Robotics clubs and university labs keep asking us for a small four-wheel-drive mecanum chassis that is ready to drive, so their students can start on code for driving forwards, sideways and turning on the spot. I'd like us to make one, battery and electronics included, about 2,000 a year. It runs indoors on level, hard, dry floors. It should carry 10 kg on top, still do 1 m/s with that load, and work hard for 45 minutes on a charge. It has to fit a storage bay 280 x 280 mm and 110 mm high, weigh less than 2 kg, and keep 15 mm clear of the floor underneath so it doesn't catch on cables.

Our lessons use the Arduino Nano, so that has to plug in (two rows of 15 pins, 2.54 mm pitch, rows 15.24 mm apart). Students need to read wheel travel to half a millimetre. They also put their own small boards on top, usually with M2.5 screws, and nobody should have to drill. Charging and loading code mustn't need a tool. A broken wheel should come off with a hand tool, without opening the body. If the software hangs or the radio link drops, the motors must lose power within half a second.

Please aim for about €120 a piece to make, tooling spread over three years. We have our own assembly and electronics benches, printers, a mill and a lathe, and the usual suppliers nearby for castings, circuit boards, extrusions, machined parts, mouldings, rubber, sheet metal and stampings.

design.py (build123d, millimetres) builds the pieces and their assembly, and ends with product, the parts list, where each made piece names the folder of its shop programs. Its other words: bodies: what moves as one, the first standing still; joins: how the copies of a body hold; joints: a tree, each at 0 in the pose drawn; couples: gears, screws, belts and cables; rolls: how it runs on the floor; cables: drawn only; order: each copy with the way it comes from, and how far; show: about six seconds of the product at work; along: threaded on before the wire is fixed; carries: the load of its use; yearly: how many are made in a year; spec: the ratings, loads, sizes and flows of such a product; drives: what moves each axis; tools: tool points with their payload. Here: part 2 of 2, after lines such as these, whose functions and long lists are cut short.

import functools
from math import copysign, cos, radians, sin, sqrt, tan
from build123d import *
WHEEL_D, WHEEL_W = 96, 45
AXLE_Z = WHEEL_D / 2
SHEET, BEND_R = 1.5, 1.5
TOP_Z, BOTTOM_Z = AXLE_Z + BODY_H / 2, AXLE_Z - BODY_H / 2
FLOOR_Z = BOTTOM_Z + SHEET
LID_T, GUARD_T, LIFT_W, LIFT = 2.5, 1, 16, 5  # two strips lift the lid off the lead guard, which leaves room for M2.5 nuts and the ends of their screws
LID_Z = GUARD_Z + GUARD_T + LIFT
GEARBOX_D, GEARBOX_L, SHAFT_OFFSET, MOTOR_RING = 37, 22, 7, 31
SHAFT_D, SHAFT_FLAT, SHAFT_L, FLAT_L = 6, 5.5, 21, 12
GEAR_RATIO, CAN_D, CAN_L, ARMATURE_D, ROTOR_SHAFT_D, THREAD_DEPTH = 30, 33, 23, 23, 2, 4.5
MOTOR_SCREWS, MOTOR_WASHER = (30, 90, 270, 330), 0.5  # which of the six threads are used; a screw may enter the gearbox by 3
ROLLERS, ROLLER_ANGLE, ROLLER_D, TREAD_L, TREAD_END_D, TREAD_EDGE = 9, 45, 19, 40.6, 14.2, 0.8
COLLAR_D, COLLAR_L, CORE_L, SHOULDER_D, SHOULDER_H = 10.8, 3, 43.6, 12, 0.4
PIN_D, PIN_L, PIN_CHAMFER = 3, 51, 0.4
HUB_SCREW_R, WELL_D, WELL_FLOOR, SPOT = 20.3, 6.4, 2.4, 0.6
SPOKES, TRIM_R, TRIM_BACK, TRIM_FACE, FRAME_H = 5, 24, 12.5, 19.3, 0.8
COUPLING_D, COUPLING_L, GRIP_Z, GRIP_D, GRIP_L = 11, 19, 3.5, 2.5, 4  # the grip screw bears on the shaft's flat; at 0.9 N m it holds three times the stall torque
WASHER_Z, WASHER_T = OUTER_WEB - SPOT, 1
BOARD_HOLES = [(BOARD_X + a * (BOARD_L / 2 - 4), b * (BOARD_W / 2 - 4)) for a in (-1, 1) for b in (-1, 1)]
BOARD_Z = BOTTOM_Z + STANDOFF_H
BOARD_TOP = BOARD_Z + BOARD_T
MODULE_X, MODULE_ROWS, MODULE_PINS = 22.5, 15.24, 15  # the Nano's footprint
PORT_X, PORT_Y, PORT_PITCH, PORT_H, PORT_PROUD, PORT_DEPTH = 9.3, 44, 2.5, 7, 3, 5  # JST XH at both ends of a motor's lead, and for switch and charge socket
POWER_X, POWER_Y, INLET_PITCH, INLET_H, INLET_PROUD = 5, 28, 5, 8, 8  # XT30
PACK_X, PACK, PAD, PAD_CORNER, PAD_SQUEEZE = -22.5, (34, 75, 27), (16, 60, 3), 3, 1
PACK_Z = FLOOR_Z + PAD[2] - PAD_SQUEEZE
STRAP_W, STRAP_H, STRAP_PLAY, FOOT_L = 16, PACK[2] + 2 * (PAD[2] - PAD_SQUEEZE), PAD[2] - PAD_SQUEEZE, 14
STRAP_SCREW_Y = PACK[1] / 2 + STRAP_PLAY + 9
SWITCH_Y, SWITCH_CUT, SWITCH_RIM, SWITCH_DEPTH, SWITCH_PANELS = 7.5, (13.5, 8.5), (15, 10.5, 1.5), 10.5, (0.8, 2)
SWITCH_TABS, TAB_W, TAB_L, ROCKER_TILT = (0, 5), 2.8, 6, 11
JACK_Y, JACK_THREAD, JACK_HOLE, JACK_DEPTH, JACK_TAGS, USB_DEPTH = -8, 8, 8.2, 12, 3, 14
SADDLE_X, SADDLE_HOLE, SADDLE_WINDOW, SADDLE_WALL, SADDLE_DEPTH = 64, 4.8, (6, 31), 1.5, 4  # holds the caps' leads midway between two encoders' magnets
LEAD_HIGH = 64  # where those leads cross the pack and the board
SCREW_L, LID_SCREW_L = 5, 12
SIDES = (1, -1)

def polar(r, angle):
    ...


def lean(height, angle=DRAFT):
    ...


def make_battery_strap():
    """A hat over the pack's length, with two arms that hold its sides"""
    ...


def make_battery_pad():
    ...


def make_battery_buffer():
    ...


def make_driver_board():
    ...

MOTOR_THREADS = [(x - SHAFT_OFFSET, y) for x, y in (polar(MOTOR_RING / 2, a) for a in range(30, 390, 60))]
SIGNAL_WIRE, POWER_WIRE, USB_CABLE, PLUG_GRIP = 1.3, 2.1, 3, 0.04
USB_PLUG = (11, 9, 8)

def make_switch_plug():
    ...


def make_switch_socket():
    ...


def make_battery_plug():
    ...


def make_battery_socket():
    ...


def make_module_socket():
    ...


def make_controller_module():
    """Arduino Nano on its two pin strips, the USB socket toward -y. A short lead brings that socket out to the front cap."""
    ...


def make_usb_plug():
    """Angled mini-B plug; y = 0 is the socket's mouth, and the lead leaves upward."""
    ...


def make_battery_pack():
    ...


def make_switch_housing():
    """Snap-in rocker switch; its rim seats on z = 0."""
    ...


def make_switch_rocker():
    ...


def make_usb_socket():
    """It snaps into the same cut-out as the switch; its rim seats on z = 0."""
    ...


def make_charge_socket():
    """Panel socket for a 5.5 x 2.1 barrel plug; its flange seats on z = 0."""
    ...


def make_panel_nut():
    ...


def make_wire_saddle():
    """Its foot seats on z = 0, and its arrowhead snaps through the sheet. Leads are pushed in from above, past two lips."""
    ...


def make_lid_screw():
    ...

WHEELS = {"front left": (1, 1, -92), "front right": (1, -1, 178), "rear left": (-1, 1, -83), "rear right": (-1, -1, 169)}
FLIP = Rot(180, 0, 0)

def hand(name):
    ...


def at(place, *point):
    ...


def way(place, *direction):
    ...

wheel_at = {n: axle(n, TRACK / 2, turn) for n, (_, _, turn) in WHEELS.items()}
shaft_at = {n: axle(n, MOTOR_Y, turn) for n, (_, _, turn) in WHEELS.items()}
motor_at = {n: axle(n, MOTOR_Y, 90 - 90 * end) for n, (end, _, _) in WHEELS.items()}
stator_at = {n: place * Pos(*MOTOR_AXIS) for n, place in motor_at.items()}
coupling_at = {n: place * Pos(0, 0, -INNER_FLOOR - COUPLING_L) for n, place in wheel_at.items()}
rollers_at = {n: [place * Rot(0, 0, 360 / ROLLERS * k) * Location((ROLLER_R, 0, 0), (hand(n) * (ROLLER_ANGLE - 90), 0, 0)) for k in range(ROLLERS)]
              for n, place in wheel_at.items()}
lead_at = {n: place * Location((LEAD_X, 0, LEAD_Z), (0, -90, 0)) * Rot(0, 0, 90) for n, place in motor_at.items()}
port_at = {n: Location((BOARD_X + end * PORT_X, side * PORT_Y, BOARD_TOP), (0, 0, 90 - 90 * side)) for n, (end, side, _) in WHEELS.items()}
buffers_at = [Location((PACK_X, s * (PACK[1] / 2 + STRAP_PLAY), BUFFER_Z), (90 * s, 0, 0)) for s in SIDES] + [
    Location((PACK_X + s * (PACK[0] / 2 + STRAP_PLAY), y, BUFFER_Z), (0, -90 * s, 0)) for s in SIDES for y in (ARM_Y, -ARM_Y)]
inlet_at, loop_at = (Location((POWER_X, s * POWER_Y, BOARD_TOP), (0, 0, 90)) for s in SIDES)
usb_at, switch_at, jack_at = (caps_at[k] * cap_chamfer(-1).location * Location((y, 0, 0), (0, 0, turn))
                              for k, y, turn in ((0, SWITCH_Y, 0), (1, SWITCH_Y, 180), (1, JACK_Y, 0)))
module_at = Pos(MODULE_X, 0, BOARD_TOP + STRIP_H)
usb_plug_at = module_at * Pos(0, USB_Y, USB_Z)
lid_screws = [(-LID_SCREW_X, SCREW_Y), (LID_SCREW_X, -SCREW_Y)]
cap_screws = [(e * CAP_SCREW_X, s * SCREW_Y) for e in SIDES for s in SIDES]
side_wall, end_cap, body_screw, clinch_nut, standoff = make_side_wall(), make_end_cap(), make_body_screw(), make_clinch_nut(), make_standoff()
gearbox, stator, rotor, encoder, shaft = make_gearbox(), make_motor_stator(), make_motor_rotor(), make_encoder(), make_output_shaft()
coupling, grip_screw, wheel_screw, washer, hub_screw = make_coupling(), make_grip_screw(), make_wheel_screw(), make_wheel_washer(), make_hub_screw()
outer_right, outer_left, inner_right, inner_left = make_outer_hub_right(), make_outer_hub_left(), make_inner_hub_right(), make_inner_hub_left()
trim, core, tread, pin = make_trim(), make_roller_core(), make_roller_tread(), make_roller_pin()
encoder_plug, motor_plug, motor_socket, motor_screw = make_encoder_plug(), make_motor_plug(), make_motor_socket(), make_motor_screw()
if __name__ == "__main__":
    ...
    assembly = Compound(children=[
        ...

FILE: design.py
        *[Pos(x, y, TOP_Z) * body_screw for x, y in cap_screws],  # Body screw
        *[Pos(x, y, LID_Z + LID_T) * make_lid_screw() for x, y in lid_screws],  # Lid screw
        *[Pos(x, y, BOARD_TOP) * body_screw for x, y in BOARD_HOLES],  # Body screw
        *[Pos(PACK_X, s * STRAP_SCREW_Y, FLOOR_Z + SHEET) * body_screw for s in SIDES],  # Body screw
        *[stator_at[n] * Pos(*polar(MOTOR_RING / 2, a), SHEET) * motor_screw for n in WHEELS for a in MOTOR_SCREWS],  # Motor screw, thread lock
        *[motor_at[n] * gearbox for n in WHEELS],  # Gearbox
        *[stator_at[n] * stator for n in WHEELS],  # Motor stator
        *[stator_at[n] * rotor for n in WHEELS],  # Motor rotor
        *[stator_at[n] * encoder for n in WHEELS],  # Encoder
        *[shaft_at[n] * shaft for n in WHEELS],  # Output shaft
        *[coupling_at[n] * coupling for n in WHEELS],  # Coupling
        *[coupling_at[n] * Location((0, SHAFT_FLAT - SHAFT_D / 2 + GRIP_L, GRIP_Z), (-90, 0, 0)) * grip_screw for n in WHEELS],  # Grip screw, thread lock
        *[wheel_at[n] * FLIP * inner_right for n in WHEELS if hand(n) > 0],  # Inner hub right
        *[wheel_at[n] * FLIP * inner_left for n in WHEELS if hand(n) < 0],  # Inner hub left
        *[wheel_at[n] * outer_right for n in WHEELS if hand(n) > 0],  # Outer hub right
        *[wheel_at[n] * outer_left for n in WHEELS if hand(n) < 0],  # Outer hub left
        *[wheel_at[n] * trim for n in WHEELS],  # Trim
        *[wheel_at[n] * Pos(*polar(HUB_SCREW_R, 360 / SPOKES * k), -WELL_FLOOR) * FLIP * hub_screw for n in WHEELS for k in range(SPOKES)],  # Hub screw
        *[wheel_at[n] * Pos(0, 0, WASHER_Z) * washer for n in WHEELS],  # Wheel washer
        *[wheel_at[n] * Pos(0, 0, WASHER_Z + WASHER_T) * wheel_screw for n in WHEELS],  # Wheel screw
        *[place * Pos(0, 0, -PIN_L / 2) * pin for n in WHEELS for place in rollers_at[n]],  # Roller pin
        *[place * core for n in WHEELS for place in rollers_at[n]],  # Roller core
        *[place * tread for n in WHEELS for place in rollers_at[n]],  # Roller tread
        Pos(0, 0, BOARD_Z) * make_driver_board(),  # Driver board-1
        *[Pos(MODULE_X + s * MODULE_ROWS / 2, 0, BOARD_TOP) * make_module_socket() for s in SIDES],  # Module socket
        module_at * make_controller_module(),  # Controller module-1
        *[port_at[n] * motor_socket for n in WHEELS],  # Motor socket
        *[port_at[n] * Pos(0, 0, PORT_H) * motor_plug for n in WHEELS],  # Motor plug
        *[lead_at[n] * encoder_plug for n in WHEELS],  # Encoder plug
        inlet_at * make_battery_socket(),  # Battery socket-1
        inlet_at * Pos(0, 0, INLET_H) * make_battery_plug(),  # Battery plug-1
        loop_at * make_switch_socket(),  # Switch socket-1
        loop_at * Pos(0, 0, PORT_H) * make_switch_plug(),  # Switch plug-1
        *[Pos(PACK_X, 0, z) * make_battery_pad() for z in (FLOOR_Z, FLOOR_Z + STRAP_H - PAD[2])],  # Battery pad
        *[place * make_battery_buffer() for place in buffers_at],  # Battery buffer
        Pos(PACK_X, 0, PACK_Z) * make_battery_pack(),  # Battery pack-1
        Pos(PACK_X, 0, FLOOR_Z) * make_battery_strap(),  # Battery strap-1
        switch_at * make_switch_housing(),  # Main switch-1
        switch_at * make_switch_rocker(),  # Switch rocker-1
        jack_at * make_charge_socket(),  # Charge socket-1
        jack_at * Pos(0, 0, -SHEET) * FLIP * make_panel_nut(),  # Panel nut-1
        usb_at * make_usb_socket(),  # USB socket-1
        usb_plug_at * make_usb_plug(),  # USB plug-1
        *[Pos(s * SADDLE_X, 0, FLOOR_Z) * make_wire_saddle() for s in SIDES],  # Wire saddle
    ])


def some(piece, first, count):
    return [f"{piece}-{first + k}" for k in range(count)]


def of_wheel(piece, name, count=1):
    """The copies of a piece that belong to one wheel."""
    return some(piece, list(WHEELS).index(name) * count + 1, count)


def hub(half, name):
    twins = [n for n in WHEELS if hand(n) == hand(name)]
    return f"{half} hub {'right' if hand(name) > 0 else 'left'}-{twins.index(name) + 1}"


def put(copies, source, travel):
    return {"put": copies, "from": source, "travel": travel}


def wire(d, colour, corners):
    """A wire along straight runs, with bends of a little over three diameters at their corners."""
    points = [Vector(*p) for p in corners]
    runs = [(b - a).normalized() for a, b in zip(points, points[1:])]
    through = [(points[0], runs[0])]
    for corner, before, after in zip(points[1:], runs, runs[1:]):
        back = lean(3.4 * d, before.get_angle(after) / 2)
        through += [(corner - before * back, before), (corner + after * back, after)]
    through.append((points[-1], runs[-1]))
    return {"d": d, "finish": f"{colour} plastic", "through": [["chassis", list(p), list(t)] for p, t in through]}


def motor_lead(name):
    """Six wires from the encoder's plug to the board: motor +, ground, A, B, 5 V, motor -."""
    end, side, _ = WHEELS[name]
    for k, colour in enumerate(("red", "black", "yellow", "green", "blue", "white")):
        x0, y0, z0 = at(lead_at[name], (k - 2.5) * PORT_PITCH, 0, PORT_PROUD - 1)
        x1, y1, z1 = at(port_at[name], (k - 2.5) * PORT_PITCH, 0, PORT_H + PORT_PROUD - 1)
        high = AXLE_Z + 8 + 0.7 * (z0 - AXLE_Z)
        x, y = x0 - 6.5 * end, side * 25 if end > 0 else y1  # clear of the controller in front, of the pack behind
        yield wire(SIGNAL_WIRE, colour, [(x0, y0, z0), (x, y0, z0), (x, y, high), (x1, y1, high), (x1, y1, z1)])


def power_leads():
    for s, colour in zip(SIDES, ("black", "red")):
        x, y, z = at(inlet_at, s * INLET_PITCH / 2, 0, INLET_H + INLET_PROUD - 1)
        exit_x, exit_z, out, high = PACK_X + STRAP_W / 2 + 4 - 1.2 * s, PACK_Z + 9 - 2 * s, PACK[1] / 2 + 11 + s, 64.4 + 1.2 * s
        yield wire(POWER_WIRE, colour, [(exit_x, PACK[1] / 2, exit_z), (exit_x, out, exit_z), (exit_x, out, high), (x, y, high), (x, y, z)])


def by_saddle(place, point, d, lane, rise):
    """From under the lid, down through a wire saddle at y = lane, to a terminal on a part in a cap's lower chamfer."""
    terminal, inward = Vector(at(place, *point)), Vector(way(place, 0, 0, -1))
    top, between = (copysign(x, terminal.X) for x in (SADDLE_X - 18 - lane, SADDLE_X + 6))
    return [(top, lane, LEAD_HIGH + rise), (between, lane, AXLE_Z + rise), tuple(terminal + inward * 1.5 * d), tuple(terminal)]


def panel_leads():
    """Four wires over the pack to the charge socket and the main switch, and the USB lead to the front cap."""
    ends = [(jack_at, (0, s * JACK_TAGS / 2, -JACK_DEPTH - 4), colour, -1.2 * s) for s, colour in zip(SIDES, ("red", "black"))]
    ends += [(switch_at, (x, 0, -SWITCH_DEPTH - TAB_L), colour, 0) for x, colour in zip(SWITCH_TABS[::-1], ("yellow", "black"))]
    for k, (place, terminal, colour, rise) in enumerate(ends):
        x, y, z = at(loop_at, (k - 1.5) * PORT_PITCH, 0, PORT_H + PORT_PROUD - 1)
        tail = by_saddle(place, terminal, SIGNAL_WIRE, (k - 1.5) * (SIGNAL_WIRE + 0.1), rise)
        yield wire(SIGNAL_WIRE, colour, [(x, y, z), (x, y, LEAD_HIGH + rise), (PACK_X - 6 + 2 * k, y, LEAD_HIGH + rise), *tail])
    x, y, z = at(usb_plug_at, 0, -1 - USB_PLUG[1] / 2, USB_PLUG[2] / 2 - 1)
    tail = by_saddle(usb_at, (0, 0, -USB_DEPTH), USB_CABLE, 0, USB_CABLE / 2)
    yield wire(USB_CABLE, "black", [(x, y, z), (x, y, tail[0][2]), *tail])


UP, DOWN = [0, 0, 1], [0, 0, -1]
bodies, joints, couples, drives, wheel_groups, wheel_steps, wheel_joins = {"chassis": ["Floor plate-1"]}, [], [], [], [], [], []
for n in WHEELS:
    out, inward = way(wheel_at[n], 0, 0, 1), way(wheel_at[n], 0, 0, -1)
    (shaft_n,), (rotor_n,), (stator_n,) = (of_wheel(p, n) for p in ("Output shaft", "Motor rotor", "Motor stator"))
    pins, cores, treads = (of_wheel(f"Roller {p}", n, ROLLERS) for p in ("pin", "core", "tread"))
    grip_screws, hub_screws = of_wheel("Grip screw, thread lock", n), of_wheel("Hub screw", n, SPOKES)
    bodies[f"{n} wheel"] = [shaft_n, hub("Inner", n), hub("Outer", n), *pins, *grip_screws, *hub_screws,
                            *[of_wheel(p, n)[0] for p in ("Coupling", "Trim", "Wheel washer", "Wheel screw")]]
    bodies[f"{n} rotor"] = [rotor_n]
    for part, place in (("wheel", wheel_at[n]), ("rotor", stator_at[n] * Pos(0, 0, -GEARBOX_L))):
        joints.append({"name": f"{n} {part}", "type": "hinge", "on": "chassis", "moves": f"{n} {part}", "at": list(place.position), "axis": [0, 1, 0]})
    couples.append({"follows": f"{n} rotor", "drive": f"{n} wheel", "ratio": GEAR_RATIO, "between": [rotor_n, shaft_n], "unit": True})
    # At 12 V; the speed is that without load. 350 rpm gives 0.316 N m an ampere and the spur stages pass 73%: rated torque takes 0.55 A, and the stall current gives 0.6 N m.
    drives.append({"joint": f"{n} wheel", "by": [stator_n, rotor_n], "rated": 0.1, "peak": 0.6, "speed": 350 * 6, "brake": False})
    steps, along_pins = [{"put": [hub("Inner", n)]}], [way(place, 0, 0, 1) for place in rollers_at[n]]
    steps += [put([pin], along, PIN_L / 5) for pin, along in zip(pins, along_pins)]
    for k, place in enumerate(rollers_at[n]):
        roller = f"{n} roller {k + 1}"
        bodies[roller] = [cores[k], treads[k]]
        joints.append({"name": roller, "type": "hinge", "on": f"{n} wheel", "moves": roller, "at": list(place.position), "axis": along_pins[k]})
        # The tread is moulded round its core, not pushed on
        wheel_groups.append({"group": roller, "steps": [{"put": [cores[k]]}, put([treads[k]], along_pins[k], CORE_L)]})
        steps.append(put([f"@{roller}"], along_pins[k], PIN_L))  # its bore is greased first
        wheel_joins.append([pins[k], hub("Inner", n), "press"])
    wheel_joins.append([*of_wheel("Coupling", n), hub("Inner", n), "press"])
    steps += [put([hub("Outer", n)], out, 30), put(of_wheel("Wheel washer", n), out, 25), put(of_wheel("Trim", n), out, 25), put(hub_screws, inward, 35)]
    wheel_groups.append({"group": f"{n} wheel", "steps": steps})
    wheel_steps += [put(of_wheel("Coupling", n), out, 20), put(grip_screws, way(wheel_at[n], 0, 1, 0), 8), put([f"@{n} wheel"], out, 30), put(of_wheel("Wheel screw", n), out, 35)]
bodies["rocker"] = ["Switch rocker-1"]
joints.append({"name": "main switch", "type": "hinge", "on": "chassis", "moves": "rocker", "at": at(switch_at, 0, 0, SWITCH_RIM[2] / 2), "axis": way(switch_at, 0, 1, 0),
               "range": [0, 2 * ROCKER_TILT], "holds_by": ["Switch rocker-1", "Main switch-1"]})

side_groups = []
for k, side in enumerate(SIDES):
    steps = [{"put": [f"Side wall-{k + 1}"]}, put(some("Clinch nut", 8 * k + 1, 4), DOWN, 5), put(some("Clinch nut", 8 * k + 5, 4), UP, 5)]
    for n in (n for n in WHEELS if WHEELS[n][1] == side):
        steps += [put([of_wheel(p, n)[0] for p in ("Gearbox", "Motor stator", "Motor rotor", "Encoder", "Output shaft")], [0, -side, 0], 40),
                  put(of_wheel("Motor screw, thread lock", n, len(MOTOR_SCREWS)), [0, side, 0], 10), put(of_wheel("Encoder plug", n), way(lead_at[n], 0, 0, 1), 10)]
    side_groups.append({"group": f"side {k + 1}", "steps": steps})

ON_BOARD = [*some("Module socket", 1, 2), "Battery socket-1", "Switch socket-1", *some("Motor socket", 1, 4)]
GEARMOTOR = "gearmotor, 33 mm DC motor 12 V 4.8 W, spur gearbox 30:1, 350 rpm, 0.1 N m, stall 2.8 A, suppression capacitor, Hall encoder 11 pulses"
SWITCH = "rectangular rocker switch 15 x 10.5, cut-out 13.5 x 8.5, 1-pole, 3 A"
PANEL = {"material": "aluminium 5052-H32", "finish": "#26272a anodised"}
HUB = {"material": "ABS", "finish": "#121316 plastic"}


def bought(name, material, finish, grams, **more):
    return {"bought": name, "material": material, "finish": finish, "grams": grams, **more}


def m3_shank(length):
    return [{"male": True, "d": 3, "pitch": 0.5, "from": [0, 0, 0], "to": [0, 0, -length]}]


product = {
    "name": "4WD mecanum wheel robot chassis",
    "yearly": 2000,
    "pieces": {
        "Floor plate": {"folder": "floor_plate", **PANEL},
        "Lid": {"folder": "lid", **PANEL},
        "Lid strip": {"folder": "lid_strip", **PANEL},
        "Lead guard": {"folder": "lead_guard", "material": "FR4", "finish": "black plastic"},
        "Side wall": {"folder": "side_wall", **PANEL},
        "End cap": {"folder": "end_cap", **PANEL},
        "Battery strap": {"folder": "battery_strap", **PANEL},
        "Battery pad": {"folder": "battery_pad", "material": "foam", "finish": "black foam"},
        "Battery buffer": {"folder": "battery_buffer", "material": "foam", "finish": "black foam"},
        "Inner hub right": {"folder": "inner_hub_right", **HUB},
        "Inner hub left": {"folder": "inner_hub_left", **HUB},
        "Outer hub right": {"folder": "outer_hub_right", **HUB},
        "Outer hub left": {"folder": "outer_hub_left", **HUB},
        "Trim": {"folder": "trim", "material": "ABS", "finish": "#707275 plastic"},
        "Roller core": {"folder": "roller_core", "material": "PA6", "finish": "white plastic"},
        "Roller tread": {"folder": "roller_tread", "material": "TPE", "finish": "#2b2b2d rubber"},
        "Coupling": {"folder": "coupling", "material": "free-cutting steel 11SMnPb30", "finish": "nickel"},
        "Driver board": {"folder": "driver_board", "material": "FR4", "finish": "green plastic"},
        "Gearbox": bought(GEARMOTOR, "steel", "zinc steel", 38, threads=[
            {"male": False, "d": 3, "pitch": 0.5, "from": [x, y, 0], "to": [x, y, -THREAD_DEPTH]} for x, y in MOTOR_THREADS]),
        "Motor stator": bought(GEARMOTOR, "steel", "zinc steel", 33),
        "Motor rotor": bought(GEARMOTOR, "steel", "copper", 18),
        "Encoder": bought(GEARMOTOR, "FR4", "green plastic", 3),
        "Output shaft": bought(GEARMOTOR, "steel", "steel", 8),
        "Controller module": bought("Arduino Nano controller module, 5 V", "FR4", "#2f7fae plastic", 6),
        "Module socket": bought("pin header, female 1x15, 2.54 mm pitch, 8.5 mm high", "pbt, glass-filled", "black plastic", 0.64),
        "Battery pack": bought("lithium polymer battery pack 3S, 11.1 V, 2.2 Ah, with a 15 A protection board that balances the cells and stops charging on its thermistor",
                               "PVC", "#1f6fd0 plastic", 150),
        "Main switch": bought(SWITCH, "pa66", "black plastic", 1.4),
        "Switch rocker": bought(SWITCH, "pa66", "black plastic", 0.5),
        "Charge socket": bought("DC barrel socket, panel 5.5 x 2.1, M8 x 0.75, insulated, 3 A", "pa66", "black plastic", 2,
                                threads=[{"male": True, "d": JACK_THREAD, "pitch": 0.75, "from": [0, 0, 0], "to": [0, 0, -7]}]),
        "Panel nut": bought("thin panel nut M8x0.75, hexagon 10, 2 thick, brass", "brass", "nickel", 0.6,
                            threads=[{"male": False, "d": JACK_THREAD, "pitch": 0.75, "from": [0, 0, 0], "to": [0, 0, 2]}]),
        "USB socket": bought("USB-C panel socket, snap-in for a cut-out of 13.5 x 8.5, on a 0.1 m lead", "pa66", "black plastic", 3),
        "USB plug": bought("USB plug, mini-B, angled, moulded on the panel lead", "PVC", "black plastic", 2),
        "Motor socket": bought("JST XH socket B6B-XH-A, 6 poles, 3 A", "pa66", "white plastic", 0.7),
        "Motor plug": bought("JST XH plug XHP-6, keyed, 3 A", "pa66", "white plastic", 0.6),
        "Encoder plug": bought("JST XH plug XHP-6, keyed, 3 A", "pa66", "white plastic", 0.6),
        "Battery socket": bought("XT30 socket, upright, 15 A", "pa66", "yellow plastic", 1),
        "Battery plug": bought("XT30 plug, keyed, 15 A", "pa66", "yellow plastic", 1),
        "Switch socket": bought("JST XH socket B4B-XH-A, 4 poles, 3 A", "pa66", "white plastic", 0.5),
        "Switch plug": bought("JST XH plug XHP-4, keyed, 3 A", "pa66", "white plastic", 0.4),
        "Wire saddle": bought("snap-in wire saddle, nylon, window 6 x 31, arrowhead for a 4.8 hole in 1.5 sheet", "pa66", "black plastic", 0.7),
        "Body screw": bought("wafer-head screw M3x5, cross recess, nylon locking patch", "steel", "nickel", 0.5, threads=m3_shank(SCREW_L)),
        "Lid screw": bought("wafer-head screw M3x12, cross recess, nylon locking patch", "steel", "nickel", 0.87, threads=m3_shank(LID_SCREW_L)),
        "Motor screw, thread lock": bought("low pan-head screw M3x5 with captive washer, cross recess", "steel", "blackened steel", 0.5,
                                           threads=m3_shank(SCREW_L - MOTOR_WASHER)),
        "Hub screw": {"bought": "TAPPING 2.9x13"},
        "Wheel screw": {"bought": "ISO4762 M4x8", "finish": "blackened steel"},  # ordered with a nylon locking patch, as liquid thread lock cracks ABS
        "Wheel washer": bought("large washer ISO7093 M4, 12 x 1", "mild steel", "zinc steel", 0.77),
        "Grip screw, thread lock": {"bought": "ISO4762 M2.5x4"},
        "Clinch nut": {"bought": "CLINCH M3"},
        "Standoff": {"bought": "STANDOFF M3x8"},
        "Roller pin": bought("steel axle pin 3 h9 x 51, length within 0.1, plated, greased at assembly with silicone-PTFE grease", "steel", "nickel", 2.8),
    },
    "bodies": bodies,
    "joins": [
        *[[nut, f"Side wall-{k // 8 + 1}", "press"] for k, nut in enumerate(some("Clinch nut", 1, 16))],
        *[[copy, "Floor plate-1", "press"] for copy in some("Clinch nut", 17, 2) + some("Standoff", 1, 4)],
        *[[f"Roller tread-{k + 1}", f"Roller core-{k + 1}", "overmould"] for k in range(4 * ROLLERS)],
        *wheel_joins,
        *[[copy, "Driver board-1", "solder"] for copy in ON_BOARD],
        # Plugs and the controller are held by their contacts' springs and by latches, and come off by hand
        *[["Controller module-1", strip, "press"] for strip in some("Module socket", 1, 2)],
        *[[f"{a}-{k + 1}", f"{b}-{k + 1}", "press"] for a, b in (("Motor plug", "Motor socket"), ("Encoder plug", "Encoder")) for k in range(4)],
        ["Battery plug-1", "Battery socket-1", "press"], ["Switch plug-1", "Switch socket-1", "press"], ["USB plug-1", "Controller module-1", "press"],
        *[[saddle, "Floor plate-1", "snap"] for saddle in some("Wire saddle", 1, 2)],
        ["Main switch-1", "End cap-2", "snap"], ["USB socket-1", "End cap-1", "snap"], ["Battery pad-1", "Floor plate-1", "glue"],
        *[[strip, "Lid-1", "glue"] for strip in some("Lid strip", 1, 2)],
        *[[copy, "Battery strap-1", "glue"] for copy in ["Battery pad-2", *some("Battery buffer", 1, len(buffers_at))]]],
    "joints": joints,
    "couples": couples,
    "drives": drives,
    "rolls": {"along": [1, 0, 0], "wheels": [[f"{n} wheel", *of_wheel("Roller tread", n, ROLLERS)] for n in WHEELS]},
    "tools": [{"on": "Lid-1", "at": [0, 0, LID_Z + LID_T], "payload_kg": 10}],
    "carries": [{"on": ["Lid-1"], "newtons": 98}],
    # Rails. VM, 11.1 V (12.6 charged), 2.3 A at rated torque, 11 A with four wheels stalled: pack -> 18 AWG -> XT30 J1 -> slow-blow fuse F1 12 A -> Q1 against reversal -> Q2.
    #        5 V, 0.15 A: step-down converter U5 from VM, through D3, for controller A1, time-out U6, four encoders and a receiver on J7. USB alone feeds only this rail.
    # Motors: front left U1, F2, J3; rear left U2, F3, J5; front right U3, F4, J4; rear right U4, F5, J6. Each bridge (DRV8874, 6 A peak) takes a direction and a PWM input,
    #        and chops at 2.7 A, so a reversal draws no more than a stall. F2 to F5 (resettable, 0.75 A) cut a jammed motor off within seconds. A1 reads the current.
    # Each six-wire lead (24 AWG, JST XH 3 A at both ends) also takes 5 V and ground to its encoder and channels A and B back to A1.
    # Stopping: the main switch at the tail opens Q2 (through J2) and so cuts all four drives; so does a broken switch wire. The wheels then coast.
    #        From 0.2 s after the last pulse from A1, which gives one for each good command, U6 holds the PWM inputs of all four bridges low, whatever A1 does,
    #        and leaves the bridges awake: after a hang or a lost radio link they short the motors, which brakes the wheels. There are no mechanical brakes.
    # Charging, 12.6 V 1 A: charge socket at the tail -> J2 -> resettable fuse F6 -> F1 -> pack. The wires are soldered to socket and switch, and sleeved.
    # Programming: USB socket in the front cap -> A1. The front cap's round hole lets a receiver's aerial out.
    "cables": [*[w for n in WHEELS for w in motor_lead(n)], *power_leads(), *panel_leads()],
    "order": [
        *wheel_groups, *side_groups,
        {"group": "board", "steps": [{"put": ["Driver board-1"]}, put(ON_BOARD, UP, 15)]},
        {"group": "strap", "steps": [{"put": ["Battery strap-1"]}, put(["Battery pad-2"], DOWN, 30),
                                     *[{"put": [f"Battery buffer-{k + 1}"], "path": [way(place, 0, 0, 2), [0, 0, -25]]} for k, place in enumerate(buffers_at)]]},
        {"group": "lid", "steps": [{"put": ["Lid-1"]}, put(some("Lid strip", 1, 2), DOWN, 10)]},
        {"group": "front cap", "steps": [{"put": ["End cap-1"]}, put(["USB socket-1"], way(usb_at, 0, 0, 1), 20)]},
        {"group": "rear cap", "steps": [{"put": ["End cap-2"]}, put(["Charge socket-1"], way(jack_at, 0, 0, 1), 20), put(["Panel nut-1"], way(jack_at, 0, 0, -1), 18),
                                        put(["Main switch-1", "Switch rocker-1"], way(switch_at, 0, 0, 1), 20)]},
        {"put": ["Floor plate-1"]},
        put(some("Clinch nut", 17, 2) + some("Standoff", 1, 4), DOWN, 10),
        put(["@board"], UP, 20), put(some("Body screw", 13, 4), UP, 20), put(["Controller module-1"], UP, 15),
        put(["@side 1"], [0, 1, 0], 70), put(["@side 2"], [0, -1, 0], 70), put(some("Body screw", 1, 4), DOWN, 10), put(some("Wire saddle", 1, 2), UP, 50),
        put(["Battery pad-1"], UP, 50), put(["Battery pack-1"], UP, 50), put(["@strap"], UP, 50), put(some("Body screw", 17, 2), UP, 50),
        put(["@front cap"], [1, 0, 0], 35), put(["@rear cap"], [-1, 0, 0], 35), put(some("Body screw", 5, 4), DOWN, 10), put(some("Body screw", 9, 4), UP, 10),
        {"put": ["USB plug-1"], "path": [[0, -6.5, 0], [0, 0, 30]]}, put([*some("Motor plug", 1, 4), "Switch plug-1", "Battery plug-1"], UP, 40),
        *wheel_steps,
        put(["Lead guard-1"], UP, 35), put(["@lid"], UP, 35), put(some("Lid screw", 1, 2), UP, 20)],
    "show": [
        {"move": {"roll": 300}, "seconds": 1.8}, {"move": {"roll": 0}, "seconds": 1.8},
        {"move": {f"{n} wheel": 360 * hand(n) for n in WHEELS}, "seconds": 1.3},
        {"move": {f"{n} wheel": 360 * (hand(n) + WHEELS[n][1]) for n in WHEELS}, "seconds": 1.3}],
    "spec": {"size": [250, 250, WHEEL_D], "grams": 1870, "volts": 11.1, "watts": 25, "run_hours": 0.75},
}
